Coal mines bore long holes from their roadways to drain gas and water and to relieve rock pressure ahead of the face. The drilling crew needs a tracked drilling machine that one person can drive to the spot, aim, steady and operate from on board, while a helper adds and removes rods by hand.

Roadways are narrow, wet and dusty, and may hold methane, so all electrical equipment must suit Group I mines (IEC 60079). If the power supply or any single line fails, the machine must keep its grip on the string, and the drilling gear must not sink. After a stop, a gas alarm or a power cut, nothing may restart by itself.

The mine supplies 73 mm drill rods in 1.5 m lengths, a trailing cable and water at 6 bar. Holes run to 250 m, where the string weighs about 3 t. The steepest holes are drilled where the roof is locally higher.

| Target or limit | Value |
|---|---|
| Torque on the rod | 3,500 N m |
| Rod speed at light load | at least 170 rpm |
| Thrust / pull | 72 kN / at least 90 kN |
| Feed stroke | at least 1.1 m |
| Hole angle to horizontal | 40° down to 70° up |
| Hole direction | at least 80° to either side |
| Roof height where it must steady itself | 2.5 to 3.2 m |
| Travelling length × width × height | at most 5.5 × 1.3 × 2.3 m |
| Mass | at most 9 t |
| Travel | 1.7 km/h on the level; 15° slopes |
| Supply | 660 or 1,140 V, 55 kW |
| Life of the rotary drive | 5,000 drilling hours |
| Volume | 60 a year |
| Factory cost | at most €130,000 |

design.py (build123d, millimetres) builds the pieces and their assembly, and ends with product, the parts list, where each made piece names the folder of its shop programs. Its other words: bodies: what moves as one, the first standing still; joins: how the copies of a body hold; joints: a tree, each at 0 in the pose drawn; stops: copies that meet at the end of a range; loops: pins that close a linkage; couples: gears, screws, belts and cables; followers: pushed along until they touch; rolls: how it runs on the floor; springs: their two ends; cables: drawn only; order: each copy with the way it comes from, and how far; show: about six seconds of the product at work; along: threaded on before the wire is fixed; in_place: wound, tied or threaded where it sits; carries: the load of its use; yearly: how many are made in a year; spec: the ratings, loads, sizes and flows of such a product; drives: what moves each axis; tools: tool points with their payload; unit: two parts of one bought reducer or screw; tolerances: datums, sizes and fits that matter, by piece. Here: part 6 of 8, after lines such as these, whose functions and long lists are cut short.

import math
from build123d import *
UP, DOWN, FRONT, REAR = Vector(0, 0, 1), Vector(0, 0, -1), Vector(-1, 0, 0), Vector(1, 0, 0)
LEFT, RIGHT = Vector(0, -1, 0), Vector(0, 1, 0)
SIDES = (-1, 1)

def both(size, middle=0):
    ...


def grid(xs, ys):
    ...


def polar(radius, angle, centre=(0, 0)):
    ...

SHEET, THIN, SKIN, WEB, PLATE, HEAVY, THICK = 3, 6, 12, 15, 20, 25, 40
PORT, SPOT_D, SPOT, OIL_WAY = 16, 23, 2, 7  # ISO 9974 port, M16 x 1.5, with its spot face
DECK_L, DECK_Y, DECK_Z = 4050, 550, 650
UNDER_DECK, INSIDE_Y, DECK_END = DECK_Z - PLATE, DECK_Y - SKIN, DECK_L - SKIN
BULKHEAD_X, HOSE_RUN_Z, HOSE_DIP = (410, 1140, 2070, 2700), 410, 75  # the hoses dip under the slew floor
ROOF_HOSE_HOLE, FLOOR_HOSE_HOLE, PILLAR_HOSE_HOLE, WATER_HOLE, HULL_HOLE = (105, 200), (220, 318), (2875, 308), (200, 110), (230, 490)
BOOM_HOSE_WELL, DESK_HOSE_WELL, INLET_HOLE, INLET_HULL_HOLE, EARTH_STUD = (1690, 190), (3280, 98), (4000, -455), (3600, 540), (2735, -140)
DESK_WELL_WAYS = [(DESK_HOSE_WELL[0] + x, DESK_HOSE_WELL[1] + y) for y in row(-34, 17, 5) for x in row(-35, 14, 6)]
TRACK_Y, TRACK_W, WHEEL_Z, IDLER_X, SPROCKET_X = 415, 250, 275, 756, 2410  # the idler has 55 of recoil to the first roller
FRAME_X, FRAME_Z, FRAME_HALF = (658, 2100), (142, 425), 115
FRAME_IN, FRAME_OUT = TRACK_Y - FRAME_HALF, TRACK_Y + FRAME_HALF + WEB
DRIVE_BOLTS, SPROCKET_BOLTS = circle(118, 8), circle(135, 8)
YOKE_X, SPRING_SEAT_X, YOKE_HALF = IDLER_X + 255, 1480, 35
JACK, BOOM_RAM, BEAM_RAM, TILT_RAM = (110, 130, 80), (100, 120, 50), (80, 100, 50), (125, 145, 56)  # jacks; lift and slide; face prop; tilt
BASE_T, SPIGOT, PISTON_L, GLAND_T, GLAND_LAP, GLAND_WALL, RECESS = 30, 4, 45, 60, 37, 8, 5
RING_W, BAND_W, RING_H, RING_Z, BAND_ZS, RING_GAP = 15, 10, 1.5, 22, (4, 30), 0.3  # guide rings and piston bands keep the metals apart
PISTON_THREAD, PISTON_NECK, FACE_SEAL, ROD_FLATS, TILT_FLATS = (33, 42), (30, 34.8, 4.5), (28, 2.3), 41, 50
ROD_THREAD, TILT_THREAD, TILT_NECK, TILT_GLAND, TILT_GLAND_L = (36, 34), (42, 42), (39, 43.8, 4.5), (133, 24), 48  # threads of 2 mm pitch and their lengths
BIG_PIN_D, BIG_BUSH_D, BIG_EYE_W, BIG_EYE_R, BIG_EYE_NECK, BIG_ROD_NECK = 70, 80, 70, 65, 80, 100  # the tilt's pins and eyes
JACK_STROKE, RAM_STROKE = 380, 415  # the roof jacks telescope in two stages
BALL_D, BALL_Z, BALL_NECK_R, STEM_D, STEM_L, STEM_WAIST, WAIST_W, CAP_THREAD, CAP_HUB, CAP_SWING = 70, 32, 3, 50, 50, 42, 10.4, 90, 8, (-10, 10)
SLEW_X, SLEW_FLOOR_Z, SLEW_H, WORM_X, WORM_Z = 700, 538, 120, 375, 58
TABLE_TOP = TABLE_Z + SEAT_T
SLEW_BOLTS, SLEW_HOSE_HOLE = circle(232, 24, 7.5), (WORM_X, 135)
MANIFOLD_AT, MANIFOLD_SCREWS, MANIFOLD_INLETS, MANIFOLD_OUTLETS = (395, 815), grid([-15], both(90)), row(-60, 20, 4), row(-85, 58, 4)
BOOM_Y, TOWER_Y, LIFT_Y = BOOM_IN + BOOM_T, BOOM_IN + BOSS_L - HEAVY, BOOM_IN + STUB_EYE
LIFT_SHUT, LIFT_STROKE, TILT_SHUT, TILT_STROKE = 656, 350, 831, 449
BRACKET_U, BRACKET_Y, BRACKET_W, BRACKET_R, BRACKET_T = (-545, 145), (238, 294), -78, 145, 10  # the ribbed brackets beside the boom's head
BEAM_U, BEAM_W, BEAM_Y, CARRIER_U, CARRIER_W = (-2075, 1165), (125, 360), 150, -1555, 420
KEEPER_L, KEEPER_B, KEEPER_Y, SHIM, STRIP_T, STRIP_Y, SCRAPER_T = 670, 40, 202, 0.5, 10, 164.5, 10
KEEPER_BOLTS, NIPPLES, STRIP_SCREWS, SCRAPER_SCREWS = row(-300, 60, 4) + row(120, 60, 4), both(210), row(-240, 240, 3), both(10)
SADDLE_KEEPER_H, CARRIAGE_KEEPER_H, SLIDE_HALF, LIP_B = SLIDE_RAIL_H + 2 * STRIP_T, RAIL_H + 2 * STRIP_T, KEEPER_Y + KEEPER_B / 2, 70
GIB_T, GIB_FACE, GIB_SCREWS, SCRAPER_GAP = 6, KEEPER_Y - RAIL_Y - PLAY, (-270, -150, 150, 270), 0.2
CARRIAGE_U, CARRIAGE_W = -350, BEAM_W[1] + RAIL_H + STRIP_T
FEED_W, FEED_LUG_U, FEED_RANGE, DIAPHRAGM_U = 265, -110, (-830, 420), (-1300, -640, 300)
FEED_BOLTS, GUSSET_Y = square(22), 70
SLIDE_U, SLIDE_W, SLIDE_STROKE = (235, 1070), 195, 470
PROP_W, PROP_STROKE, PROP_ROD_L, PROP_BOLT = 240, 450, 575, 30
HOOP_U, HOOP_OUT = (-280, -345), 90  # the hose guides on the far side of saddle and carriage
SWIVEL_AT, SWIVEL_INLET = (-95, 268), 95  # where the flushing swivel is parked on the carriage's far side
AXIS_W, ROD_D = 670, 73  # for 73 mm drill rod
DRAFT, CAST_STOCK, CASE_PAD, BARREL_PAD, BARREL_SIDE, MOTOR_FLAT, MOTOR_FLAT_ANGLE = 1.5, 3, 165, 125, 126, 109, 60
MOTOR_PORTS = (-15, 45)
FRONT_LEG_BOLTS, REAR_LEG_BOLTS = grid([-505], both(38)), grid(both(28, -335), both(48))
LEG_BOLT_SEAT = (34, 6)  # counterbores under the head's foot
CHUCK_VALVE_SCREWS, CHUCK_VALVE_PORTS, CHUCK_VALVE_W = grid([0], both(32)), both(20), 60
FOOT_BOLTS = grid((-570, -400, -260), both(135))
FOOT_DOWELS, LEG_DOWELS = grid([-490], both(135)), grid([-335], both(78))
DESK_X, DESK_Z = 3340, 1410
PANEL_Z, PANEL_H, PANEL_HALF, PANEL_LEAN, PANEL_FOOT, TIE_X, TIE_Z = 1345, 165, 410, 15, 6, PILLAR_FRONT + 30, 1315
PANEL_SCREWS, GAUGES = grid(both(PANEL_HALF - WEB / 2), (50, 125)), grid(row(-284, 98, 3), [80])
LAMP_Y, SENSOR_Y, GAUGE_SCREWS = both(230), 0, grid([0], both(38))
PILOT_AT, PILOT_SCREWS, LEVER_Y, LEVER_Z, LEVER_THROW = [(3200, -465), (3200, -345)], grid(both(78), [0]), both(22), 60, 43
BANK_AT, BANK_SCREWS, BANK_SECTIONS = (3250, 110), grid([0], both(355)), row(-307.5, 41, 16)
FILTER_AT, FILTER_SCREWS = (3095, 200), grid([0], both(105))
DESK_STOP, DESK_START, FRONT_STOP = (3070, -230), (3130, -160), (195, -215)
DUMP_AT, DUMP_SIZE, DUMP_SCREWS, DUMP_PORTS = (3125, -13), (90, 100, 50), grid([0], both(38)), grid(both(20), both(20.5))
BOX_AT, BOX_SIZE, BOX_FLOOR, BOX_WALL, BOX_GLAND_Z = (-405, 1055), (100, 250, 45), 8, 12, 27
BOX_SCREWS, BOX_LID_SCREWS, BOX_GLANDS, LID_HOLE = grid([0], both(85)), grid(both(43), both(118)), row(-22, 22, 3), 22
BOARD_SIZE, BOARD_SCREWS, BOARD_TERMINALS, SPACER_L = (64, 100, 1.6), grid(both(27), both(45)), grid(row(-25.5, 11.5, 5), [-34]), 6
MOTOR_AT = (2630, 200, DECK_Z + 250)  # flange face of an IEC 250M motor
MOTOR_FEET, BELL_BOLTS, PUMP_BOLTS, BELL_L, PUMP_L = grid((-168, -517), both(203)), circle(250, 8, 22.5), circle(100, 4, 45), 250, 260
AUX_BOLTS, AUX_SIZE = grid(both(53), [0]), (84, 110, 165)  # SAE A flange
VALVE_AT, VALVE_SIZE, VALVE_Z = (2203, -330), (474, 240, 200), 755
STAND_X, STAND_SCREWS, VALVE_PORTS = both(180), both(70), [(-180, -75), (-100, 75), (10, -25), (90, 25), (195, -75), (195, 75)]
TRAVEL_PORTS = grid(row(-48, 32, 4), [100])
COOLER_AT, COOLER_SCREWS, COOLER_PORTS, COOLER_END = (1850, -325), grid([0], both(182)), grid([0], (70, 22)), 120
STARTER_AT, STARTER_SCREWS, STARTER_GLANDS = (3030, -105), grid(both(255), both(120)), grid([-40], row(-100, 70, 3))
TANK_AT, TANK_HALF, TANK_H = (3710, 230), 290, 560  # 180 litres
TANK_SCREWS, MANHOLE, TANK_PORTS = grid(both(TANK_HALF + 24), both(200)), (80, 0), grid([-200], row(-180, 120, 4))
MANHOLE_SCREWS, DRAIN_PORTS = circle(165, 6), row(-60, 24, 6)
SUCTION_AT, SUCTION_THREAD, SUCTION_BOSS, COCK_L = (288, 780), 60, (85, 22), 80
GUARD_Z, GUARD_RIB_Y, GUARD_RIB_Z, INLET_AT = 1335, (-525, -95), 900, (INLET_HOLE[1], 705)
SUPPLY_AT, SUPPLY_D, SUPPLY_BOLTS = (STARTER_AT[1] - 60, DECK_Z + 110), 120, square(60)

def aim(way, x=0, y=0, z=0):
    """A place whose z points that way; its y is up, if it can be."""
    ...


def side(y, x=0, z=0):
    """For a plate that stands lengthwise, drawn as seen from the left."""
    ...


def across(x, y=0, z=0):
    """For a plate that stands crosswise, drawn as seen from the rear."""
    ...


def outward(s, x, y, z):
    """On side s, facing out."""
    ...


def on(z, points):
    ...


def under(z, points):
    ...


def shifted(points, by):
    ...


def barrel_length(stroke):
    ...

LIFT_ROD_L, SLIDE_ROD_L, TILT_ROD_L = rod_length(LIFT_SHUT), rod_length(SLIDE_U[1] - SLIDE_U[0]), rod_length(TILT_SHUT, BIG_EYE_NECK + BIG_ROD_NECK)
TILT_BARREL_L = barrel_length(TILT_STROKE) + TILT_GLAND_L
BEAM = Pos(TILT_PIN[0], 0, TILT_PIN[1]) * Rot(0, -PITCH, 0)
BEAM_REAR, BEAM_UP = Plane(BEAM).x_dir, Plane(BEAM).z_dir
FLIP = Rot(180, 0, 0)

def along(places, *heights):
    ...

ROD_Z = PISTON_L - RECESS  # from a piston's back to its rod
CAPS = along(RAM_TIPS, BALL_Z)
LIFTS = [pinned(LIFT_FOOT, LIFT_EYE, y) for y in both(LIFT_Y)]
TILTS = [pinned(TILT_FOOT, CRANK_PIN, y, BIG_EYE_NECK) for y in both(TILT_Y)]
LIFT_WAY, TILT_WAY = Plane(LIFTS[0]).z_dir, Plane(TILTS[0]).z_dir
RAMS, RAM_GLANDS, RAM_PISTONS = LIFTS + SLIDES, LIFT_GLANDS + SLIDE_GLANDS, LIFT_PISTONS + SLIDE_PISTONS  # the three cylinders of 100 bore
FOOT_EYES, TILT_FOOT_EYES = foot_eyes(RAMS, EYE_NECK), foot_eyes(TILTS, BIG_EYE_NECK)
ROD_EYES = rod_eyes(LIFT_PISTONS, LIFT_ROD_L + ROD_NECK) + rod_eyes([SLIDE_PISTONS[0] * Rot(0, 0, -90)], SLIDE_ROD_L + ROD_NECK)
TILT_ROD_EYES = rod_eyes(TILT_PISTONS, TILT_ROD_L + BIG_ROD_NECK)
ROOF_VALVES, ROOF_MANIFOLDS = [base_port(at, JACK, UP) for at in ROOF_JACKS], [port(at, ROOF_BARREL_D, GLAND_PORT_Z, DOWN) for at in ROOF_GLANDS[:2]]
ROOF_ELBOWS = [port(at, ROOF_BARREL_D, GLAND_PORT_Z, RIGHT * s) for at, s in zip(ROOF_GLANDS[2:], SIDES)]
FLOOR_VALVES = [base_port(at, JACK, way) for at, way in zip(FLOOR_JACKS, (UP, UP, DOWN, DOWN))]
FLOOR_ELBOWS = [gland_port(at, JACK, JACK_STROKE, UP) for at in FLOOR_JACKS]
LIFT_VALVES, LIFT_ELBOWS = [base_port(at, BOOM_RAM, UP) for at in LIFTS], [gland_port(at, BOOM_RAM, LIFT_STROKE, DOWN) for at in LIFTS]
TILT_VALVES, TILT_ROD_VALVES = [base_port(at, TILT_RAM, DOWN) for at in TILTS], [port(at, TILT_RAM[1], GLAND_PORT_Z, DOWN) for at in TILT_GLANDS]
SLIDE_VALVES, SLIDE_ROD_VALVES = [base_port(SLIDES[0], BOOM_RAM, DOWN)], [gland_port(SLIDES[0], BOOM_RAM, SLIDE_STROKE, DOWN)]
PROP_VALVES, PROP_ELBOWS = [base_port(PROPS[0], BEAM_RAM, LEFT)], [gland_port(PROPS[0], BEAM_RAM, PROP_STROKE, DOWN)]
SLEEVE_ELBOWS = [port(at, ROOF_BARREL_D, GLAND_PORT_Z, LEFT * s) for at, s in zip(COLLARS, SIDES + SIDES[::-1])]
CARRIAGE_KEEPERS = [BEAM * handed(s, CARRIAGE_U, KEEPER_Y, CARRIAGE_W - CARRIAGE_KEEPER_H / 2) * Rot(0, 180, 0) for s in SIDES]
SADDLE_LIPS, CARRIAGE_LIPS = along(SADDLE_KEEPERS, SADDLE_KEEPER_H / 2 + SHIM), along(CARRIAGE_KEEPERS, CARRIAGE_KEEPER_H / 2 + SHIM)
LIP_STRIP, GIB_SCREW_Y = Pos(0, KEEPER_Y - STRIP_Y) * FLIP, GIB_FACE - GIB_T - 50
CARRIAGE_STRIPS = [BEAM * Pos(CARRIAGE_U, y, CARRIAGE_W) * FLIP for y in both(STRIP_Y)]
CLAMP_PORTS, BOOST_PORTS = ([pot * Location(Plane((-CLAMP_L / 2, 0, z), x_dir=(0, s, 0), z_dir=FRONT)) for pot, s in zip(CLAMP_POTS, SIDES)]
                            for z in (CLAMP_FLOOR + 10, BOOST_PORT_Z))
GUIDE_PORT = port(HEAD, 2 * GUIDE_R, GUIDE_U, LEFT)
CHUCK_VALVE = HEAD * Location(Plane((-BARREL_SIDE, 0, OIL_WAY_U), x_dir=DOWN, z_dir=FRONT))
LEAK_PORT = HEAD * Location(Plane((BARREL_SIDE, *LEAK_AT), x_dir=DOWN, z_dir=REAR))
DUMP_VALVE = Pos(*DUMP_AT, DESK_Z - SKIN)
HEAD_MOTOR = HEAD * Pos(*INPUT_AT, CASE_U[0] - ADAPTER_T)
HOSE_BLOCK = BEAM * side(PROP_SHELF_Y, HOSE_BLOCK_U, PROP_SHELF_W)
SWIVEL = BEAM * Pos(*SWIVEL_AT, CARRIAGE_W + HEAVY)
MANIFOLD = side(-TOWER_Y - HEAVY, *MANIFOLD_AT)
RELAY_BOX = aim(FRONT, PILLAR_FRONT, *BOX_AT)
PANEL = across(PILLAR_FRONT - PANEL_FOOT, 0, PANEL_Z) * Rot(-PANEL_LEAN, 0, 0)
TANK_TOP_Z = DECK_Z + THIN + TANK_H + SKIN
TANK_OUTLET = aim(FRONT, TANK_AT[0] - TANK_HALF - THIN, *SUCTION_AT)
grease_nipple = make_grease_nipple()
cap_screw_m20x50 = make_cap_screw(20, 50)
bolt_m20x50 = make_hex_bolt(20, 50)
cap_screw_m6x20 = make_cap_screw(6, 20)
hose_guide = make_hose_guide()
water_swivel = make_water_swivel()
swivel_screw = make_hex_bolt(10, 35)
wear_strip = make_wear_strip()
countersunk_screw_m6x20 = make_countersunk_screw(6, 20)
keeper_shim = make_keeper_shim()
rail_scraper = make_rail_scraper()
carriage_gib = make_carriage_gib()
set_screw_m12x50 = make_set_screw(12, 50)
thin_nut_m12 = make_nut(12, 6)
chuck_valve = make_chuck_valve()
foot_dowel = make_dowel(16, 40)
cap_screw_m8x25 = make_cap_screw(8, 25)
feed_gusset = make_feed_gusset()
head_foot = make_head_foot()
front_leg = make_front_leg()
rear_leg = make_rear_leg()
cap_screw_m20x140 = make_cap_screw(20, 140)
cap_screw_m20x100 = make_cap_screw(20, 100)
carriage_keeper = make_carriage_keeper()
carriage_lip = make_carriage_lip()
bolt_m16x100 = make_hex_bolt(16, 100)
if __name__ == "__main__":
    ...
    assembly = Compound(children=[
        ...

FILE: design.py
        *[BEAM * side(y, FEED_LUG_U) * feed_gusset for y in both(GUSSET_Y)],  # Feed gusset
        *[at * wear_strip for at in CARRIAGE_STRIPS],  # Wear strip
        *[strip * Pos(u, 0, STRIP_T - 2) * countersunk_screw_m6x20 for strip in CARRIAGE_STRIPS for u in STRIP_SCREWS],  # Countersunk screw M6x20
        BEAM * Pos(0, 0, CARRIAGE_W + 1.5 * HEAVY) * head_foot,  # Head foot-1
        BEAM * front_leg,  # Front leg-1
        BEAM * rear_leg,  # Rear leg-1
        *[BEAM * at * cap_screw_m20x140 for at in under(CARRIAGE_W + HEAVY + LEG_BOLT_SEAT[1], FRONT_LEG_BOLTS)],  # Cap screw M20x140
        *[BEAM * at * cap_screw_m20x100 for at in under(CARRIAGE_W + HEAVY + LEG_BOLT_SEAT[1], REAR_LEG_BOLTS)],  # Cap screw M20x100
        *[BEAM * at * foot_dowel for at in on(CARRIAGE_W + HEAVY - 20, FOOT_DOWELS) + on(AXIS_W - CASE_PAD - 20, LEG_DOWELS)],  # Foot dowel
        *[BEAM * at * bolt_m20x50 for at in on(CARRIAGE_W + 2 * HEAVY, FOOT_BOLTS)],  # Bolt M20x50
        BEAM * outward(1, HOOP_U[1], SLIDE_HALF, CARRIAGE_W + HEAVY / 2) * hose_guide,  # Hose guide-2
        SWIVEL * water_swivel,  # Water swivel-1
        SWIVEL * aim(RIGHT, 0, STEM_D / 2 + 35, -HEAVY / 2) * swivel_screw,  # Swivel screw-1
        CHUCK_VALVE * chuck_valve,  # Chuck valve-1
        *[CHUCK_VALVE * at * cap_screw_m8x25 for at in on(SKIN, CHUCK_VALVE_SCREWS)],  # Cap screw M8x25
        BEAM * across(FEED_LUG_U + HEAVY, 0, FEED_W) * cap_screw_m20x50,  # Cap screw M20x50-11
        *[at * carriage_keeper for at in CARRIAGE_KEEPERS],  # Carriage keeper
        *[at * across(u) * rail_scraper for at in CARRIAGE_KEEPERS for u in both((KEEPER_L + SCRAPER_T) / 2)],  # Rail scraper
        *[at * carriage_gib for at in CARRIAGE_KEEPERS],  # Carriage gib
        *[at * side(GIB_SCREW_Y, u) * set_screw_m12x50 for at in CARRIAGE_KEEPERS for u in GIB_SCREWS],  # Set screw M12x50
        *[at * side(-KEEPER_B / 2, u) * thin_nut_m12 for at in CARRIAGE_KEEPERS for u in GIB_SCREWS],  # Thin nut M12
        *[at * aim(REAR * s, s * (KEEPER_L / 2 + SCRAPER_T), 0, z) * cap_screw_m6x20 for at in CARRIAGE_KEEPERS for s in SIDES for z in SCRAPER_SCREWS],  # Cap screw M6x20
        *[at * side(-KEEPER_B / 2, u) * grease_nipple for at in CARRIAGE_KEEPERS for u in NIPPLES],  # Grease nipple
        *[at * keeper_shim for at in along(CARRIAGE_LIPS, -SHIM / 2)],  # Keeper shim
        *[at * carriage_lip for at in along(CARRIAGE_LIPS, PLATE / 2)],  # Carriage lip
        *[at * LIP_STRIP * wear_strip for at in CARRIAGE_LIPS],  # Wear strip
        *[at * LIP_STRIP * Pos(u, 0, STRIP_T - 2) * countersunk_screw_m6x20 for at in CARRIAGE_LIPS for u in STRIP_SCREWS],  # Countersunk screw M6x20

        *[at * aim(DOWN, u, 0, -CARRIAGE_KEEPER_H / 2 - HEAVY) * bolt_m16x100 for at in CARRIAGE_KEEPERS for u in KEEPER_BOLTS],  # Bolt M16x100
    ])


# ======================================================================== The product

S355, S235, C45, ALLOY, CASE = "structural steel S355", "mild steel S235", "steel C45", "alloy steel 42CrMo4", "case-hardening steel 16MnCr5"
WEAR, IRON, BRONZE, NBR = "wear steel 450 HB", "ductile iron", "phosphor bronze", "rubber NBR"
WHITE, BLACK, GREY = "#ece6d8 paint", "black paint", "dark grey paint"
STEEL, DARK, ZINC, RUBBER = "steel", "blackened steel", "zinc steel", "black rubber"
BLACK_CHROME = "black chrome"  # a dark flash over the hard chrome of rams and tilt rods
COARSE = {6: 1, 8: 1.25, 10: 1.5, 12: 1.75, 16: 2, 20: 2.5}
RAISED = {"lift": 35, "tilt": 35}  # the beam lies level, clear of jacks and console
HANDS = list(zip(("left", "right"), SIDES))
SLEW_DRIVE = "two-row slewing ring of 560 raceway in a housing of 730, with self-locking 80:1 worm reducer and 315 ml orbital motor, 20 kN m, tilting moment 250 kN m"


def made(folder, material, finish, **more):
    return {"folder": folder, "material": material, "finish": finish, **more}


def bought(name, finish=None, kg=None, **more):
    return {"bought": name, **({"finish": finish, "grams": round(kg * 1000)} if finish else {}), **more}


def bearing_strip(width, d):
    length = round(math.pi * d) - 3
    return bought(f"fabric bearing strip {width} x {RING_H} from the coil, {length} long", "black plastic", 0.005, material="phenolic laminate", flexible=True)


def point(place, x=0, y=0, z=0):
    return list((place * Pos(x, y, z)).position)


def thread(male, d, pitch, z0, z1, place=Pos()):
    return [{"male": male, "d": d, "pitch": pitch, "from": point(place, z=z0), "to": point(place, z=z1)}]


def tapped(d, depth, places):
    return [t for place in places for t in thread(False, d, COARSE[d], 0, -depth, place)]


def stud(d, length, pitch=None):
    return thread(True, d, pitch or COARSE[d], 0, -length)


PORT_STUD = thread(True, PORT, 1.5, -SPOT, -SPOT - 12)


def barrel_thread(size, stroke, start=-4):
    return thread(True, size[1], 2, barrel_length(stroke) - GLAND_LAP + start, barrel_length(stroke) - 14)


def gland_thread(size):
    return thread(False, size[1], 2, -GLAND_LAP, -18)


def rod_thread(length):
    return thread(True, ROD_THREAD[0], 2, length + 4, length + ROD_THREAD[1]) + thread(True, PISTON_THREAD[0], 2, PISTON_NECK[2], PISTON_THREAD[1] - 2, FLIP)


def copies(piece, first, last):
    return [f"{piece}-{k}" for k in range(first, last + 1)]


def joined(these, those, how):
    """These are shared out evenly among those. Welds are MAG: fillets, or butt welds where an edge is bevelled."""
    return [[copy, those[k * len(those) // len(these)], how] for k, copy in enumerate(these)]


def put(names, way, travel):
    return {"put": names, "from": way, "travel": travel}


def wound(names):
    """Bearing strip is wound into its groove."""
    return {"put": names, "in_place": "wound"}


def group(name, first, *steps):
    return {"group": name, "steps": [{"put": [first]}, *steps]}


def rod_rings(d, k, guides=None):
    return [f"Rod seal {d}-{k}", f"Wiper {d}-{k}", *copies(f"Guide ring {d}", *(guides or (k, k)))]


def piston_rings(d, k):
    return [f"Piston seal {d}-{k}", *copies(f"Piston band {d}", 2 * k - 1, 2 * k)]


def piston_screw(k):
    return [f"O-ring 22-{k}", f"Cap screw M20x50-{k}"]


def ram_valves(k):
    return [f"Lock valve-{k + 8}", f"Port elbow-{k + 10}"] if k <= len(LIFTS) else copies("Port valve", 5, 6)


def ram_barrel(k):
    """What stays with the barrel of a lift or slide cylinder."""
    return [f"Boom cylinder base-{k}", f"Boom cylinder gland-{k}", f"O-ring 111-{k}", *rod_rings(50, k), f"Cylinder eye-{k}", f"Pin bush-{k + 2}",
            f"Grease nipple-{k + 2}", f"Boom cylinder shim-{k}", *ram_valves(k)]


def ram_rod(k):
    return [f"Boom cylinder piston-{k}", *piston_rings(100, k), f"O-ring 30-{k}", f"Rod eye-{k}", f"Pin bush-{k + 5}", f"Grease nipple-{k + 5}"]


def cap_parts(k):
    return [f"Jack cap-{k}", f"Cap nut-{k}", *copies("Cap spike", 4 * k - 3, 4 * k)]


def gland_steps(name, first, rings, way, *more):
    return group(name, first, wound(rings[2:]), put(rings[:1], way, 40), put(rings[1:2], way, 30), *more)


def piston_steps(name, rings, fixing, way):
    seal, *screw = fixing
    return [put([seal], -way, 60), put([name], -way, 60), *[put([copy], -way, 75) for copy in screw], put(rings[:1], -way, 40), wound(rings[1:])]


def eye_steps(name, bush_name, nipple, place, way):
    return [put([name], way, 150), put([bush_name], -Plane(place).z_dir, 80), put([f"Grease nipple-{nipple}"], Plane(place).y_dir, 40)]


def floor_jack_steps(k):
    name = f"floor jack {k}"
    return [gland_steps(f"{name} gland", f"Floor jack gland-{k}", rod_rings(80, k, (3 * k - 2, 3 * k)), DOWN, put([f"Jack shim-{k}"], UP, 60)),
            group(f"{name} rod", f"Floor ram-{k}", *piston_steps(f"Floor jack piston-{k}", piston_rings(110, k), piston_screw(k), DOWN)),
            group(name, f"Jack barrel-{k}", put([f"Jack flange-{k}"], UP, 400), put([f"Jack base-{k}"], UP, 50), put([f"O-ring 121-{k}"], DOWN, 20),
                  put([f"@{name} rod"], DOWN, 450), put([f"@{name} gland"], DOWN, 450))]


def roof_jack_steps(k):
    name, outer = f"roof jack {k}", piston_rings(110, k + 4)
    return [gland_steps(f"{name} gland", f"Roof jack gland-{k}", rod_rings(104, k), UP, put([f"Jack shim-{k + 4}"], DOWN, 60)),
            gland_steps(f"{name} sleeve gland", f"Sleeve gland-{k}", rod_rings(80, k + 4, (k + 12, k + 12)), UP, put([f"O-ring 92-{k}"], DOWN, 30)),
            group(f"{name} rod", f"Roof ram-{k}", *piston_steps(f"Roof jack piston-{k}", piston_rings(90, k), piston_screw(k + 4), UP),
                  put([f"Roof jack sleeve-{k}"], DOWN, 520), put([f"Sleeve stop-{k}"], DOWN, 20), put([f"@{name} gland"], UP, 450),
                  put([f"@{name} sleeve gland"], UP, 420), put(outer[:1], DOWN, 40), wound(outer[1:])),
            group(name, f"Roof jack barrel-{k}", put([f"Jack flange-{k + 4}"], DOWN, 400), put([f"Roof jack base-{k}"], DOWN, 50),
                  put([f"O-ring 121-{k + 4}"], UP, 20), put([f"@{name} rod"], UP, 450))]


def cap_steps(k, way):
    return [group(f"cap {k}", f"Jack cap-{k}", put(cap_parts(k)[2:], way, 40), put([f"Jack ball-{k}"], -way, 60), put([f"Cap nut-{k}"], -way, 110)),
            put([f"@cap {k}"], way, 60), put([f"Set screw M10x20-{k}"], Plane(CAPS[k - 1]).x_dir, 30)]


def ram_steps(name, k, tube, rod):
    way, out = Plane(RAMS[k - 1]).z_dir, Plane(RAMS[k - 1]).x_dir
    return [gland_steps(f"{name} gland", f"Boom cylinder gland-{k}", rod_rings(50, k), way, put([f"Boom cylinder shim-{k}"], -way, 60)),
            group(f"{name} rod", rod, *eye_steps(f"Rod eye-{k}", f"Pin bush-{k + 5}", k + 5, ROD_EYES[k - 1], way), put([f"@{name} gland"], -way, 600),
                  *piston_steps(f"Boom cylinder piston-{k}", piston_rings(100, k), [f"O-ring 30-{k}"], way)),
            group(name, tube, put([f"Boom cylinder base-{k}"], -way, 50), *eye_steps(f"Cylinder eye-{k}", f"Pin bush-{k + 2}", k + 2, FOOT_EYES[k - 1], -way),
                  put([f"O-ring 111-{k}"], way, 20), put([f"@{name} rod"], way, 540), put(ram_valves(k), out, 40))]


def tilt_steps(k):
    name, out = f"tilt cylinder {k}", Plane(TILTS[0]).x_dir
    return [gland_steps(f"{name} gland", f"Tilt gland-{k}", rod_rings(56, k), TILT_WAY, put([f"Tilt shim-{k}"], -TILT_WAY, 60), put([f"O-ring 120-{k}"], -TILT_WAY, 20),
                        wound([f"Back-up ring-{k}"])),
            group(f"{name} rod", f"Tilt rod-{k}", *eye_steps(f"Tilt rod eye-{k}", f"Tilt bush-{k + 4}", k + 10, TILT_ROD_EYES[k - 1], TILT_WAY),
                  put([f"@{name} gland"], -TILT_WAY, 650), *piston_steps(f"Tilt piston-{k}", piston_rings(125, k), [f"O-ring 39-{k}"], TILT_WAY)),
            group(name, f"Tilt barrel-{k}", put([f"Tilt base-{k}"], -TILT_WAY, 50),
                  *eye_steps(f"Tilt foot eye-{k}", f"Tilt bush-{k + 2}", k + 8, TILT_FOOT_EYES[k - 1], -TILT_WAY),
                  put([f"@{name} rod"], TILT_WAY, 570), put([f"Port valve-{k}", f"Port valve-{k + 2}"], out, 40))]


def pin_steps(name, way, travel, washer, k, bolt):
    """A pin goes in, and a washer and a bolt hold each end."""
    return [put([name], way, travel), put([f"{washer}-{k}"], LEFT, 12), put([f"{washer}-{k + 1}"], RIGHT, 12),
            put([f"Bolt M16x30-{bolt}"], LEFT, 55), put([f"Bolt M16x30-{bolt + 1}"], RIGHT, 55)]


def bracket_steps(k, out):
    return [group(f"bracket {k}", f"Bracket cheek-{k}", put([f"Bracket flange-{k}"], BEAM_UP, 40), put(copies("Bracket rib", 4 * k - 3, 4 * k), out, 60)),
            {"put": [f"@bracket {k}"], "path": [BEAM_REAR * -440, out * 250]},
            {"put": copies("Bracket bolt", 7 * k - 6, 7 * k), "path": [BEAM_UP * -120, out * 900]}]


def lip_steps(name, strip, way, out):
    """A lip takes its wear strip, which faces that way, and goes in over the keeper."""
    return [group(f"lined {name}", name, put([f"Wear strip-{strip}"], way, 40), put(copies("Countersunk screw M6x20", 3 * strip - 2, 3 * strip), way, 45)),
            {"put": [f"@lined {name}"], "path": [way * -15, out * 150]}]


def joint(kind, name, base, moves, at, axis, travel=None, **more):
    return {"name": name, "type": kind, "on": base, "moves": moves, "at": at, "axis": axis, **({"range": travel} if travel else {}), **more}


def ends(name, travel, moving, first, second):
    return [{"joint": name, "at": at, "between": [moving, other]} for at, other in zip(travel, (first, second))]


def drive(name, fixed, moving, rated, peak, speed, brake=True):
    return {"joint": name, "by": [fixed, moving], "rated": rated, "peak": peak, "speed": speed, "brake": brake}


def pin_at(at, y=0):
    return [at[0], y, at[1]]


# ---- Hoses and cables. A way is a list of corners (body, point)

def carried(body, *points, frame=Pos()):
    return [(body, Vector(point(frame, *p))) for p in points]


def fixed(*points):
    return carried("chassis", *points)


def aboard(body, *points):
    return carried(body, *points, frame=BEAM)


def into_valve(body, place, s, lead=45):
    return carried(body, (62 + lead, 12 * s, 19), (62, 12 * s, 19), frame=place)


def into_elbow(body, place, lead=45):
    return carried(body, (34 + lead, 0, 19), (34, 0, 19), frame=place)


def from_valve(body, place, s, lead=28):
    return carried(body, (12, 24 * s, 19), (12, (24 + lead) * s, 19), frame=place)


def through_valve(body, place, s):
    return carried(body, (-16, 12 * s, 19), (-70, 12 * s, 19), frame=place)


def strand(trunk, y, z):
    """The corners of one hose of a bundle, which starts so far beside the bundle's middle."""
    at, way = trunk[0][1] + Vector(0, y, z), []
    for (_, a), (body, b), (_, c) in zip(trunk, trunk[1:], trunk[2:]):
        heading = (b - a).normalized()
        mitre = heading + (c - b).normalized()
        at += heading * ((b - at).dot(mitre) / heading.dot(mitre))
        way.append((body, at))
    return [(trunk[0][0], trunk[0][1] + Vector(0, y, z)), *way]


def hose(d, way, finish=RUBBER):
    """Rounds every corner as widely as its two legs allow, within twelve diameters."""
    legs = [b - a for (_, a), (_, b) in zip(way, way[1:])]
    turns = [0, *(math.tan(math.radians(a.get_angle(b)) / 2) + 0.01 for a, b in zip(legs, legs[1:])), 0]
    room = [leg.length / (turns[k] + turns[k + 1] or 1) for k, leg in enumerate(legs)]
    through = [[*way[0], legs[0].normalized()]]
    for k, (body, corner) in enumerate(way[1:-1]):
        back = min(min(room[k:k + 2]) * turns[k + 1], 12 * d)
        for s, leg in zip(SIDES, legs[k:]):
            at = corner + leg.normalized() * s * back
            if min((at - through[-1][1]).length, (at - way[-1][1]).length) > d / 2:
                through.append([body, at, leg.normalized()])
    return {"d": d, "finish": finish, "through": [*through, [*way[-1], legs[-1].normalized()]]}


def from_bank(section, s):
    x, y = BANK_AT[0] + 14 * s, BANK_AT[1] + BANK_SECTIONS[section]
    return fixed((x, y, DESK_Z - 30), (x, y, DESK_Z - 95 - 8 * s))


def from_tank(k):
    """From a port of the drain pipe."""
    x, y, z = TANK_AT[0] + TANK_PORTS[1][0] - 50, TANK_AT[1] + TANK_PORTS[1][1] + DRAIN_PORTS[k], TANK_TOP_Z + 34
    return fixed((x, y, z), (3380, y, z))


def from_dump(k, drop=50):
    """From a port under the dump valve: the outlets to chuck and clamp, then their inlets."""
    return carried("chassis", *[(*DUMP_PORTS[k], -DUMP_SIZE[2] - 20 - z) for z in (0, drop)], frame=DUMP_VALVE)


def past_dump(k):
    way = from_dump(k, 95)
    return way + fixed((DESK_HOSE_WELL[0] - 20, way[-1][1].Y, way[-1][1].Z))


def in_hull(section, s, x, start=None):
    """From a port of the valve bank, or from another start, down the desk's well and forward through the bulkheads."""
    well, lane, z = DESK_WELL_WAYS[2 * section + (s > 0)], 24 * section - 168, HOSE_RUN_Z - 10 * s
    run = [(1550, lane, z), (1300, lane, z - HOSE_DIP), (x, lane, z - HOSE_DIP)] if x < 1300 else [(x, lane, z)]
    return (start or from_bank(section, s)) + fixed((*well, 1050), (*well, z), (3150, lane, z), *run)


def jack_hoses():
    for k, s in enumerate(SIDES):
        roof, floor = (7, 10)[k], (6, 11)[k]
        for p in SIDES:
            end = into_valve("chassis", ROOF_MANIFOLDS[k], p, 62)
            x, z = end[0][1].X, end[0][1].Z
            yield hose(12, in_hull(roof, p, 330) + fixed((x, s * ROOF_HOSE_HOLE[1], HOSE_RUN_Z - HOSE_DIP), (x, s * ROOF_HOSE_HOLE[1], z + 20)) + end)
            end, x, y = into_valve("chassis", FLOOR_VALVES[k], p, 200), FLOOR_HOSE_HOLE[0] + 8 * p, s * (FLOOR_HOSE_HOLE[1] - 10)
            yield hose(12, in_hull(floor, p, 330) + fixed((x, s * 170, HULL_HOLE[1]), (x, y, HULL_HOLE[1]), (x, y, 715)) + end)
            for section, valve, lead in (((0, 14)[k], ROOF_VALVES[k + 2], 125), ((1, 13)[k], FLOOR_VALVES[k + 2], 40)):
                end = into_valve("chassis", valve, p, lead)
                x, _, z = end[0][1]
                yield hose(12, from_bank(section, p) + fixed((3020, s * 290, 1320 - 8 * p), *[(2960, s * 292, z)] * (lead < 50), (x, s * 290, z)) + end)
        x, y = FLOOR_HOSE_HOLE[0], s * (FLOOR_HOSE_HOLE[1] + 14)
        collar = point(SLEEVE_ELBOWS[k], 12)[2]
        for p in SIDES:
            start = carried("chassis", (12 - 10 * p, 26 * s, 19), (12 - 10 * p, 54 * s, 19), frame=ROOF_MANIFOLDS[k])
            way = fixed((x - 14 + 5 * p, y, start[0][1].Z), (x - 14 + 5 * p, y, 580 - 8 * p))
            yield hose(8, start + way + into_valve("chassis", ROOF_VALVES[k], -s * p, 70 - 8 * p))
        yield hose(8, carried("chassis", (12, -26 * s, 19), (12, -64 * s, 19), frame=ROOF_MANIFOLDS[k]) + fixed((41, s * 340, 675), (41, s * 240, 675))
                   + carried(f"roof sleeve {k + 1}", (26, s * 240, collar)) + into_elbow(f"roof sleeve {k + 1}", SLEEVE_ELBOWS[k]))
        yield hose(8, from_valve("chassis", FLOOR_VALVES[k], s, 90) + fixed((x + 10, y, 700), (x + 10, y, 440)) + into_elbow("chassis", FLOOR_ELBOWS[k], 85))
        x, y = PILLAR_HOSE_HOLE[0], s * PILLAR_HOSE_HOLE[1]
        base, gland_z, collar = (point(at, 12)[2] for at in (ROOF_VALVES[k + 2], ROOF_ELBOWS[k], SLEEVE_ELBOWS[k + 2]))
        yield hose(8, from_valve("chassis", ROOF_VALVES[k + 2], -s, 50) + fixed((x + 74, y, base), (x + 74, y, gland_z)) + into_elbow("chassis", ROOF_ELBOWS[k], 40), WHITE)
        yield hose(8, from_valve("chassis", ROOF_VALVES[k + 2], s, 45) + fixed((x - 85, s * 425, 910), (x - 85, s * 360, 910), (x - 38, s * 356, 1040), (x - 38, s * 310, 1120))
                   + carried(f"roof sleeve {k + 3}", (x + 88, s * 310, collar)) + into_elbow(f"roof sleeve {k + 3}", SLEEVE_ELBOWS[k + 2], 54), WHITE)
        yield hose(8, from_valve("chassis", FLOOR_VALVES[k + 2], -s, 50) + fixed((x + 74, y, 1027), (x, y, 800), (x, y, 480)) + into_elbow("chassis", FLOOR_ELBOWS[k + 2]))


def boom_hoses():
    x, y = MANIFOLD_AT[0], -TOWER_Y - HEAVY
    for k, (section, p) in enumerate(grid((8, 9), SIDES)):
        rise, z = (SLEW_X - 52, 16 * k - 50), MANIFOLD_AT[1] + MANIFOLD_INLETS[k]
        yield hose(12, in_hull(section, p, 900) + fixed((*rise, HOSE_RUN_Z - HOSE_DIP), (*rise, TABLE_TOP), (*rise, z), (x - 7, rise[1], z), (x - 7, -110, z), (x - 7, y, z)))
    for p in SIDES:
        rise = (SLEW_X + SLEW_HOSE_HOLE[0], SLEW_HOSE_HOLE[1] + 12 * p)
        yield hose(12, in_hull(12, p, 1180) + fixed((*rise, HOSE_RUN_Z - HOSE_DIP - 10 * p), (*rise, SLEW_FLOOR_Z + WORM_Z - 48)))
    for k, (hand, s) in enumerate(HANDS):
        lift, tilt = f"{hand} lift barrel", f"{hand} tilt barrel"
        for n, (z, p) in enumerate(zip(MANIFOLD_OUTLETS, SIDES * 2)):
            beside, behind = ((50, z, 25), (110 + 12 * n, z, 25)), [(7, MANIFOLD_INLETS[n], w) for w in (0, 2 * y, 2 * y - 70)]
            way = carried("turntable", *(behind if s > 0 else beside), frame=MANIFOLD)
            if n < 2:
                way += carried("turntable", (660, s * 385, 745 + 70 * n), (830 + 30 * n, s * 440, 715)) + carried(lift, (975, s * 392, 830 + 16 * n))
                yield hose(12, way + into_valve(lift, LIFT_VALVES[k], p, 110))
            else:
                way += carried("boom", (760, s * (292 + 14 * p), 900 + 20 * p)) + carried(tilt, (450, s * (262 + 8 * p), 1085))
                yield hose(12, way + into_valve(tilt, TILT_VALVES[k], p, 110 + 8 * p))
        yield hose(8, from_valve(lift, LIFT_VALVES[k], s) + carried(lift, (970, s * 347, 850)) + into_elbow(lift, LIFT_ELBOWS[k], 70))
        for p in SIDES:
            yield hose(10, through_valve(tilt, TILT_VALVES[k], p) + carried(tilt, (-250, 12 * p, 34), frame=TILT_VALVES[k]) + into_valve(tilt, TILT_ROD_VALVES[k], p))


def beam_hoses():
    """One bundle rises to the saddle and crosses under the beam."""
    trunk = fixed((1480, -495, 695), (900, -495, 695), (900, -415, 835), (1320, -425, 760), (1690, -390, 760))
    trunk += aboard("saddle", (265, -370, 15), (275, BRACKET_Y[1] + HOOP_OUT, 15), (-400, BRACKET_Y[1] + HOOP_OUT, 100), (-600, BRACKET_Y[1] + HOOP_OUT, 110))
    well, top = BOOM_HOSE_WELL, VALVE_Z + VALVE_SIZE[2] + 78

    def from_well(section, p, y, z, start=None):
        rise = (well[0] + 15 * p, 20 * (section - 3) - well[1])
        return in_hull(section, p, 1900, start) + fixed((*rise, HOSE_RUN_Z), (*rise, DECK_Z), (*rise, 730), (1600 + 8 * p, -440 + y, 700)) + strand(trunk, y, z)

    def from_main(k, lead):
        x, y = shifted(VALVE_PORTS, VALVE_AT)[k]
        return fixed((x - 55, y, top), (x - 55 - lead, y, top))

    def to_head(y, u):
        """1.7 m of loop hang between the two hose guides, which are 1.3 m apart with feed and slide right back."""
        return aboard("saddle", (-1100, y, 150)) + aboard("carriage", (-1100, y, 330), (u, y, 330), (u, y, CARRIAGE_W + HEAVY))

    def to_nose(y):
        return aboard("saddle", (-620, y + 90, 95)) + aboard("beam", (-1150, y - 55, 140))

    for k, p in enumerate(SIDES):
        x, y, z = point(BEAM.inverse() * HEAD_MOTOR, 80, MOTOR_PORTS[k], -130)
        way = from_main(2 * k, 105 + 225 * k) + fixed((1850 - 60 * k, -515, 900), (1830 - 60 * k, -515, 690)) + strand(trunk, -21 + 22 * k, 2 - 22 * k)
        yield hose(28, way + to_head(305 + 15 * p, -330) + aboard("carriage", (-330, 305 + 15 * p, z), (x, 305 + 15 * p, z), (x, y, z)))
        way = from_main(4 - k, 65 + 20 * k) + fixed(*[(2135, -340, 1125)] * k, (2200 - 70 * k, -505, 1000 + 85 * k), (2260 - 60 * k, -505, 690 + 20 * k), (1960, -505, 690 + 20 * k), (1800, -470, 690 + 20 * k))
        way += strand(trunk, 22 - 44 * k, -30 + 56 * k) + to_nose(262 + 10 * p)
        yield hose(18, way + aboard("beam", (-1450, 200, 170 + 10 * p), (-1700 - 12 * p, 215, 383), (-1730 - 12 * p, 14 * p, 383), (-1900, 14 * p, 335), (BEAM_U[0] + 100, 14 * p, 335)))
        yield hose(12, from_well(2, p, 20 - 5 * p, 20 + 5 * p)[:-3] + fixed((1560 + 10 * p, -345, 780)) + into_valve("saddle", SLIDE_VALVES[0], p, 130 + 12 * p))
        way = from_well(3, p, 10 - 5 * p, 10 + 5 * p) + to_nose(240 + 7 * p) + aboard("beam", (-1350, 175, 95), (-1625 + 8 * p, -150, 95), (-1625 + 8 * p, -299, 95))
        yield hose(12, way + into_valve("beam", PROP_VALVES[0], p, 75))

    for way, lane, at in zip((from_well(4, 1, 38, -8), from_well(4, -1, 25, -6, past_dump(0))), (258, 272), CHUCK_VALVE_PORTS):  # the chuck's release and its feed
        u = -445 - at / 2  # they cross under the head, between its legs
        way += to_head(lane, -330) + aboard("carriage", (-330, lane, 480), (u, lane, 480), (u, -BARREL_SIDE - CHUCK_VALVE_W, 480))
        yield hose(12, way + carried("carriage", (at, 100, CHUCK_VALVE_W), (at, 42, CHUCK_VALVE_W), frame=CHUCK_VALVE))
    x, y, z = point(BEAM.inverse() * HEAD_MOTOR, 72, 0, -55)  # the case drain, which also takes the distributor's leak-off
    yield hose(16, from_well(1, 1, 30, 8, from_tank(0)) + to_head(350, -330) + aboard("carriage", (-330, 350, z), (x, 350, z), (x, y, z)))
    yield hose(12, into_elbow("carriage", LEAK_PORT, 60)[::-1] + carried("carriage", (*polar(175, -45), -55), (*polar(72, -45), -55), frame=HEAD_MOTOR))
    way = from_well(5, 1, 12, 30) + to_nose(294) + aboard("beam", (-1500, 230, 170), (-1844, 310, 300))  # the clamp's boost
    yield hose(12, way + carried("beam", (0, -87, 19), (0, -34, 19), frame=BOOST_PORTS[1]))
    yield hose(12, into_elbow("beam", BOOST_PORTS[1], 70)[::-1] + aboard("beam", (-1890, 130, 545), (-1890, -130, 545)) + into_elbow("beam", BOOST_PORTS[0], 70))
    u, y, w = point(BEAM.inverse() * HOSE_BLOCK, 26, 58, 20)
    yield hose(12, from_well(5, -1, -6, 26, past_dump(1)) + to_nose(284) + aboard("beam", (-1350, 190, 90), (u + 60, -150, 90), (u + 76, y - 10, 90), (u + 76, y - 10, 340), (u, y, 340), (u, y, w)))
    way = aboard("beam", (u - 26, y, w), (u - 26, y, 330), (-1870, -235, 500))
    yield hose(16, way + into_elbow("beam", CLAMP_PORTS[0], 95))
    way = aboard("beam", (u - 52, y, w), (u - 52, y, 330), (-1885, -250, 490), (-1862, -60, 495))
    yield hose(16, way + into_elbow("beam", CLAMP_PORTS[1], 120))
    for p in SIDES:
        way = through_valve("saddle", SLIDE_VALVES[0], p)
        yield hose(10, way + [("saddle", way[-1][1] + BEAM_REAR * 180 - BEAM_UP * 60 + LEFT * 10)] + into_valve("saddle", SLIDE_ROD_VALVES[0], p))
    yield hose(8, from_valve("beam", PROP_VALVES[0], -1) + aboard("beam", (-1605, -265, 290), (-1875, -265, 290)) + into_elbow("beam", PROP_ELBOWS[0]), WHITE)
    for way in (((-248, -2, -185), (-290, -2, -185), (-263, 109, -192), (-180, 109, -192)),  # the head motor's control lines
                ((-130, 99, -235), (-130, 99, -272), (-188, -6, -272), (-188, -6, -237)),
                ((-188, -46, -237), (-188, -46, -275), (-286, -116, -275), (-293, -48, -195), (-248, -48, -195))):
        yield hose(12, carried("carriage", *way, frame=HEAD_MOTOR))
    x, y, z = COOLER_AT[0] - 115, COOLER_AT[1] - COOLER_END, DECK_Z + 185
    (hull_x, hull_z), rise = INLET_HULL_HOLE, (x - 82, y + 2 * COOLER_END)
    yield hose(22, fixed((*INLET_HOLE, INLET_AT[1] - 34), (*INLET_HOLE, UNDER_DECK), (*INLET_HOLE, hull_z), (hull_x, INLET_HOLE[1], hull_z), (hull_x, -95, hull_z), (3150, -95, 360), (1900, -95, 360),
                         (*rise, 360), (*rise, z), (x, rise[1], z)))
    way = fixed((x, y, z), (x - 80, y, z)) + strand(trunk, -28, -24) + to_nose(305)
    way += aboard("beam", (-1340, 200, 90), (-1350, 130, -195), (-1660, 100, -385), (-1900, 100, -600), (-2120, 150, -390), (-2110, 200, 130), (-2020, 200, 500))
    yield hose(22, way + into_elbow("beam", GUIDE_PORT, 70))
    way = fixed((x + 11, y, z - 35), (x + 11, y, 735)) + strand(trunk, 0, 42) + to_head(338, -360) + aboard("carriage", (-360, 338, 560), (-400, 450, 560))
    (u, y), w = SWIVEL_AT, CARRIAGE_W + HEAVY + SWIVEL_INLET  # the flushing hose ends in a loop that lets the swivel reach the last rod
    yield hose(20, way + aboard("carriage", (-420, 450, 190), (u, 450, 190), (u, 450, w), (u, y + 100, w)))


def power_hoses():
    x, y, z = MOTOR_AT[0] + BELL_L, *MOTOR_AT[1:]
    rear, valve_z, top = VALVE_AT[0] + VALVE_SIZE[0] / 2 + 80, VALVE_Z + 115, VALVE_Z + VALVE_SIZE[2] + 78
    (tank_x, return_y), _, _, (_, suction_y) = shifted(TANK_PORTS, (TANK_AT[0] - 50, TANK_AT[1]))
    tank_z = TANK_TOP_Z + 34
    yield hose(64, fixed(point(TANK_OUTLET, z=SUCTION_BOSS[1] + COCK_L), (x + 253, *SUCTION_AT)))  # each pump has its own suction, at 0.9 m/s
    yield hose(40, fixed((tank_x, suction_y, tank_z), (x + 325, suction_y, tank_z), (x + 325, suction_y, z), (x + 325, y + AUX_SIZE[0] / 2, z)))
    yield hose(28, fixed((x + 215, y, z + 55), (x + 215, y, 1090), (2735, 90, 1090), (2720, VALVE_AT[1] + 80, valve_z), (rear, VALVE_AT[1] + 80, valve_z)))
    yield hose(16, fixed((x + 320, y, z + AUX_SIZE[1] / 2), (x + 320, y, 1080), (3230, 330, 1200)) + from_bank(15, -1)[::-1])
    yield hose(12, fixed((x + 290, y, z + AUX_SIZE[1] / 2), (x + 290, y, z + 115), (x + 235, y - 65, z + 115), (x + 235, y - 65, z + 55)))  # its case drains through the main pump's
    for k, section in enumerate((4, 5), 2):
        start, end = from_bank(section, -1)[0], from_dump(k)[::-1]
        yield hose(12, [start] + fixed((start[1].X, start[1].Y, end[0][1].Z)) + end)
    vent = carried("chassis", *[(0, DUMP_SIZE[1] / 2 + out, -DUMP_SIZE[2] / 2) for out in (20, 85)], frame=DUMP_VALVE)
    yield hose(12, vent + fixed((3185, 200, tank_z + 20)) + from_tank(5)[::-1])
    pilot, case, bank = (from_tank(k) for k in (2, 3, 4))
    yield hose(16, bank + fixed((3300, 290, tank_z - 30), (BANK_AT[0] + 14, BANK_AT[1] + BANK_SECTIONS[15], tank_z - 30)) + from_bank(15, 1)[:1])
    yield hose(16, case + fixed((3200, 270, 1150), (x + 45, y, 1150), (x + 45, y, z + 75)))
    yield hose(16, pilot + fixed((3180, 120, 1130), (2770, 120, 1130), (2760, -200, 900), (2680, VALVE_AT[1], valve_z), (rear, VALVE_AT[1], valve_z)))
    (drain_x, drain_y), (sense_x, sense_y) = shifted(VALVE_PORTS[1::4], (VALVE_AT[0] - 55, VALVE_AT[1]))
    yield hose(10, fixed((sense_x, sense_y, top), (sense_x - 35, sense_y, top), (sense_x - 35, -150, top), (2690, -130, top), (2780, 140, 1160), (x + 120, y, 1160), (x + 120, y, z + 125)))
    (inlet, outlet), cooler_z = shifted(COOLER_PORTS, COOLER_AT), DECK_Z + 290
    yield hose(28, fixed((drain_x, drain_y, top), (*inlet, top), (*inlet, cooler_z)))
    yield hose(28, fixed((*outlet, cooler_z), (*outlet, 1085), (2700, -150, 1110), (2665, 330, 1170), (2665, 330, 1570), (2770, FILTER_AT[1], DESK_Z + 245),
                         (FILTER_AT[0] - 195, FILTER_AT[1], DESK_Z + 245)))
    yield hose(28, fixed((*FILTER_AT, DESK_Z - 40), (*FILTER_AT, tank_z), (3340, return_y, tank_z), (tank_x, return_y, tank_z)))
    for k, (at, height) in enumerate(GAUGES):  # rotation, feed and pull
        yield hose(5, carried("chassis", (at, height - 8.5, -15), (at, -10, -15), frame=PANEL) + fixed((2725, at, 1190),
                            (2620, VALVE_AT[1] + 30 * k, valve_z + 60), (rear - 80, VALVE_AT[1] + 30 * k, valve_z + 60)))
    for k, at in enumerate(PILOT_AT):  # each is a sleeve of pilot lines
        yield hose(14, fixed((*at, DESK_Z - 70), (*at, 1260), (3290, at[1], 1180), (3290, at[1], 700 + 16 * k), (3080, -300, 700 + 16 * k), (2720, -300, 700 + 16 * k),
                             (2620, VALVE_AT[1] - 80, valve_z - 7 + 14 * k), (rear, VALVE_AT[1] - 80, valve_z - 7 + 14 * k)))
    for k, (at, (s, p)) in enumerate(zip(shifted(TRAVEL_PORTS, VALVE_AT), grid(SIDES, SIDES))):
        port_at = (SPROCKET_X + 30 * p, s * (FRAME_IN - 162))
        yield hose(20, fixed((*at, VALVE_Z - 20), (*at, UNDER_DECK), (*at, 470 + 24 * k), (*port_at, 470 + 24 * k), (*port_at, WHEEL_Z + 45)))
    yield hose(12, fixed(*[(SPROCKET_X, y, WHEEL_Z) for y in both(FRAME_IN - 185)]))  # their case drains, in series
    yield hose(12, in_hull(13, 1, 2680, from_tank(1)) + fixed((2555, FRAME_IN - 162, WHEEL_Z), (SPROCKET_X + 60, FRAME_IN - 162, WHEEL_Z)))

def wiring():
    x, y = STARTER_AT
    yield hose(29, fixed((DECK_END - 95, *SUPPLY_AT), (3860, *SUPPLY_AT), (3680, -110, DECK_Z + 10), (3400, *SUPPLY_AT), (x + 230, *SUPPLY_AT)))
    yield hose(29, fixed((x - 230, y - 100, DECK_Z + 90), (2700, y - 100, DECK_Z + 90), (2700, 480, 680), (2300, 480, 680), (2300, 480, MOTOR_AT[2] - 60)))
    lug_x, lug_y = EARTH_STUD[0] + 36, EARTH_STUD[1]
    yield hose(7, fixed((lug_x, lug_y, DECK_Z + 5), (lug_x + 14, lug_y, DECK_Z + 5), (x - 214, lug_y, DECK_Z + 35), (x - 200, lug_y, DECK_Z + 35)), "green plastic")
    (left, control, right), top, lamp_z = shifted(STARTER_GLANDS, STARTER_AT), DECK_Z + 565, TIE_Z - 67
    for at, lamp in zip((left, right), LAMP_Y):
        yield hose(9, fixed((*at, top), (*at, lamp_z), (TIE_X + 120, lamp, lamp_z), (TIE_X + 65, lamp, lamp_z)))
    glands = [carried("chassis", (g, -200, BOX_GLAND_Z), (g, -100, BOX_GLAND_Z), frame=RELAY_BOX) for g in BOX_GLANDS]
    yield hose(7, fixed((*control, top), (*control, 1240), (2790, -130, 1215), (2723, -310, 855)) + glands[0])
    for g, pads in zip(BOX_GLANDS, (BOARD_TERMINALS[:2], BOARD_TERMINALS[2:4], BOARD_TERMINALS[4:])):
        for u in (at[0] + pitch for at in pads for pitch in (0, 5.08)):
            ends_at = (BOARD_TERMINALS[0][1], BOX_FLOOR + SPACER_L + BOARD_SIZE[2] + 3)
            yield hose(2, carried("chassis", (g, -100, BOX_GLAND_Z), (g, -90, BOX_GLAND_Z), (u, -60, ends_at[1]), (u, *ends_at), frame=RELAY_BOX), "blue plastic")
    yield hose(7, fixed((TIE_X, SENSOR_Y - 45, 1270), (TIE_X, -100, 1270), (2700, -320, 830)) + glands[1])  # four cores: the loop and the switch's own supply
    yield hose(7, fixed((*DESK_START, DESK_Z - 30), (*DESK_START, 1285), (2730, DESK_START[1], 1285), (2690, -330, 805)) + glands[2])
    yield hose(7, fixed((TIE_X + 22, SENSOR_Y, 1280), (DESK_STOP[0] - 4, SENSOR_Y, 1280), (DESK_STOP[0] - 4, DESK_STOP[1], 1280), (DESK_STOP[0] - 4, DESK_STOP[1], DESK_Z - 30)))
    well = DESK_WELL_WAYS[0]
    yield hose(7, fixed((DESK_STOP[0] + 4, DESK_STOP[1], DESK_Z - 30), (DESK_STOP[0] + 4, DESK_STOP[1], 1260), (*well, 1230), (*well, 380), (3150, -60, 380),
                        (1550, -60, 380), (1300, -60, 380 - HOSE_DIP), (330, -60, 380 - HOSE_DIP), (*FRONT_STOP, 560), (*FRONT_STOP, DECK_Z - 30)))


product = {
    "name": "Tracked mining drilling robot",
    "yearly": 60,
    "pieces": {
        "Deck": made("deck", S355, WHITE),
        "Hull side": made("hull_side", S355, BLACK),
        "Hull tail": made("hull_tail", S355, BLACK),
        "Belly guard": made("belly_guard", S355, BLACK),
        "Bulkhead": made("bulkhead", S355, BLACK),
        "Slew bulkhead": made("slew_bulkhead", S355, BLACK),
        "Slew stop": made("slew_stop", S355, WHITE),
        "Post socket": made("post_socket", S355, WHITE),
        "Inner frame plate": made("inner_frame_plate", S355, BLACK),
        "Slew floor": made("slew_floor", S355, WHITE),
        "Hull nose": made("hull_nose", S355, WHITE),
        "Front skirt": made("front_skirt", S355, WHITE),
        "Outrigger": made("outrigger", S355, BLACK),
        "Rear skirt": made("rear_skirt", S355, WHITE),
        "Skirt": made("skirt", S355, WHITE),
        "Pillar cheek": made("pillar_cheek", S355, WHITE),
        "Pillar wall": made("pillar_wall", S355, WHITE),
        "Pillar shelf": made("pillar_shelf", S355, WHITE),
        "Tie bar": made("tie_bar", S355, WHITE),
        "Desk frame": made("desk_frame", S355, WHITE),
        "Desk": made("desk", S355, WHITE),
        "Rear guard": made("rear_guard", S355, WHITE),
        "Guard rib": made("guard_rib", S355, WHITE),
        "Backrest stay": made("backrest_stay", S355, WHITE),
        "Outer frame plate": made("outer_frame_plate", S355, WHITE),
        "Frame top": made("frame_top", S355, WHITE),
        "Spring seat": made("spring_seat", S355, WHITE),
        "Idler guide": made("idler_guide", S355, WHITE),
        "Track roller": bought("sealed double-flange track roller, 120 tread", BLACK, 10.5),
        "Roller shaft": bought("sealed double-flange track roller, 120 tread", STEEL, 2.9, threads=tapped(16, 32, [Pos(0, 0, FRAME_HALF), aim(DOWN, z=-FRAME_HALF)])),
        "Bolt M16x40": bought("ISO4017 M16x40"),
        "Idler": bought("sealed front idler of 360 in its yoke", BLACK, 40),
        "Idler yoke": bought("sealed front idler of 360 in its yoke", BLACK, 21, threads=tapped(20, 35, [across(YOKE_X - IDLER_X)])),
        "Track tensioner": bought("grease track tensioner with 40 kN recoil unit", BLACK, 20, threads=stud(20, 25) + tapped(20, 30, [Pos(0, 0, SPRING_SEAT_X - YOKE_X)])),
        "Bolt M20x40": bought("ISO4017 M20x40"),
        "Travel motor": bought("automatic two-speed hydraulic travel motor with 50:1 planetary reducer and spring brake, 8330 N m at 22 MPa", BLACK, 45, threads=tapped(16, 26, under(0, DRIVE_BOLTS))),
        "Travel hub": bought("automatic two-speed hydraulic travel motor with 50:1 planetary reducer and spring brake, 8330 N m at 22 MPa", BLACK, 42, threads=tapped(16, 25, on(FRAME_HALF - HEAVY / 2, SPROCKET_BOLTS))),
        "Sprocket": made("sprocket", WEAR, BLACK),
        "Bolt M16x45": bought("ISO4017 M16x45"),
        "Track": bought("steel track chain, 135 pitch, 35 links with 250 shoes", BLACK, 221),
        "Lashing ring": bought("weld-on lashing ring, 5 t", WHITE, 1.4, material=S355),
        "Tensioner hatch": made("tensioner_hatch", S355, WHITE),
        "Bolt M8x16": bought("ISO4017 M8x16"),
        "Jack barrel": made("jack_barrel", S355, WHITE, threads=barrel_thread(JACK, JACK_STROKE)),
        "Roof jack barrel": made("roof_jack_barrel", S355, WHITE, threads=barrel_thread(JACK, JACK_STROKE, 3)),
        "Lift barrel": made("lift_barrel", S355, WHITE, threads=barrel_thread(BOOM_RAM, LIFT_STROKE)),
        "Tilt barrel": made("tilt_barrel", S355, WHITE, threads=thread(False, TILT_GLAND[0], 2, TILT_BARREL_L, TILT_BARREL_L - TILT_GLAND[1] + 2)),
        "Slide barrel": made("slide_barrel", S355, WHITE, threads=barrel_thread(BOOM_RAM, SLIDE_STROKE)),
        "Prop barrel": made("prop_barrel", S355, WHITE, threads=barrel_thread(BEAM_RAM, PROP_STROKE)),
        "Floor jack gland": made("floor_jack_gland", IRON, WHITE, threads=gland_thread(JACK)),
        "Floor jack piston": made("floor_jack_piston", IRON, STEEL),
        "Roof jack gland": made("roof_jack_gland", IRON, WHITE, threads=gland_thread(JACK)),
        "Roof jack piston": made("roof_jack_piston", IRON, STEEL),
        "Boom cylinder gland": made("boom_cylinder_gland", IRON, WHITE, threads=gland_thread(BOOM_RAM)),
        "Boom cylinder piston": made("boom_cylinder_piston", C45, STEEL, threads=thread(False, PISTON_THREAD[0], 2, 0, ROD_Z - PISTON_NECK[2])),
        "Beam cylinder gland": made("beam_cylinder_gland", IRON, WHITE, threads=gland_thread(BEAM_RAM)),
        "Beam cylinder piston": made("beam_cylinder_piston", IRON, STEEL),
        "Lift rod": made("lift_rod", C45, "chrome", threads=rod_thread(LIFT_ROD_L)),
        "Slide rod": made("slide_rod", C45, "chrome", threads=rod_thread(SLIDE_ROD_L)),
        "Prop rod": made("prop_rod", C45, "chrome"),
        "Roof ram": made("roof_ram", ALLOY, BLACK_CHROME),
        "Floor ram": made("floor_ram", ALLOY, BLACK_CHROME),
        "Tilt rod": made("tilt_rod", ALLOY, BLACK_CHROME, threads=[t for at in (FLIP, Pos(0, 0, TILT_ROD_L)) for t in thread(True, TILT_THREAD[0], 2, TILT_NECK[2], TILT_THREAD[1] - 2, at)]),
        "Tilt base": made("tilt_base", S355, WHITE),
        "Tilt gland": made("tilt_gland", IRON, WHITE, threads=thread(True, TILT_GLAND[0], 2, -4, -TILT_GLAND[1])),
        "Tilt piston": made("tilt_piston", C45, STEEL, threads=thread(False, TILT_THREAD[0], 2, 0, ROD_Z - TILT_NECK[2])),
        "Tilt foot eye": made("tilt_foot_eye", S355, WHITE),
        "Tilt rod eye": made("tilt_rod_eye", S355, WHITE, threads=thread(False, TILT_THREAD[0], 2, 0, -TILT_THREAD[1], across(BIG_ROD_NECK))),
        "Tilt bush": made("tilt_bush", BRONZE, "bronze"),
        "Jack cap": made("jack_cap", S355, BLACK, threads=thread(True, CAP_THREAD, 2, CAP_HUB, -CAP_HUB)),
        "Cap nut": made("cap_nut", S355, DARK, threads=thread(False, CAP_THREAD, 2, 11, -3)),
        "Jack ball": made("jack_ball", ALLOY, STEEL),
        "Roof post": made("roof_post", C45, DARK),
        "Set screw M10x20": bought("ISO4026 M10x20"),
        "Prop shoe": made("prop_shoe", S355, BLACK),
        "Pin bush": made("pin_bush", BRONZE, "bronze"),
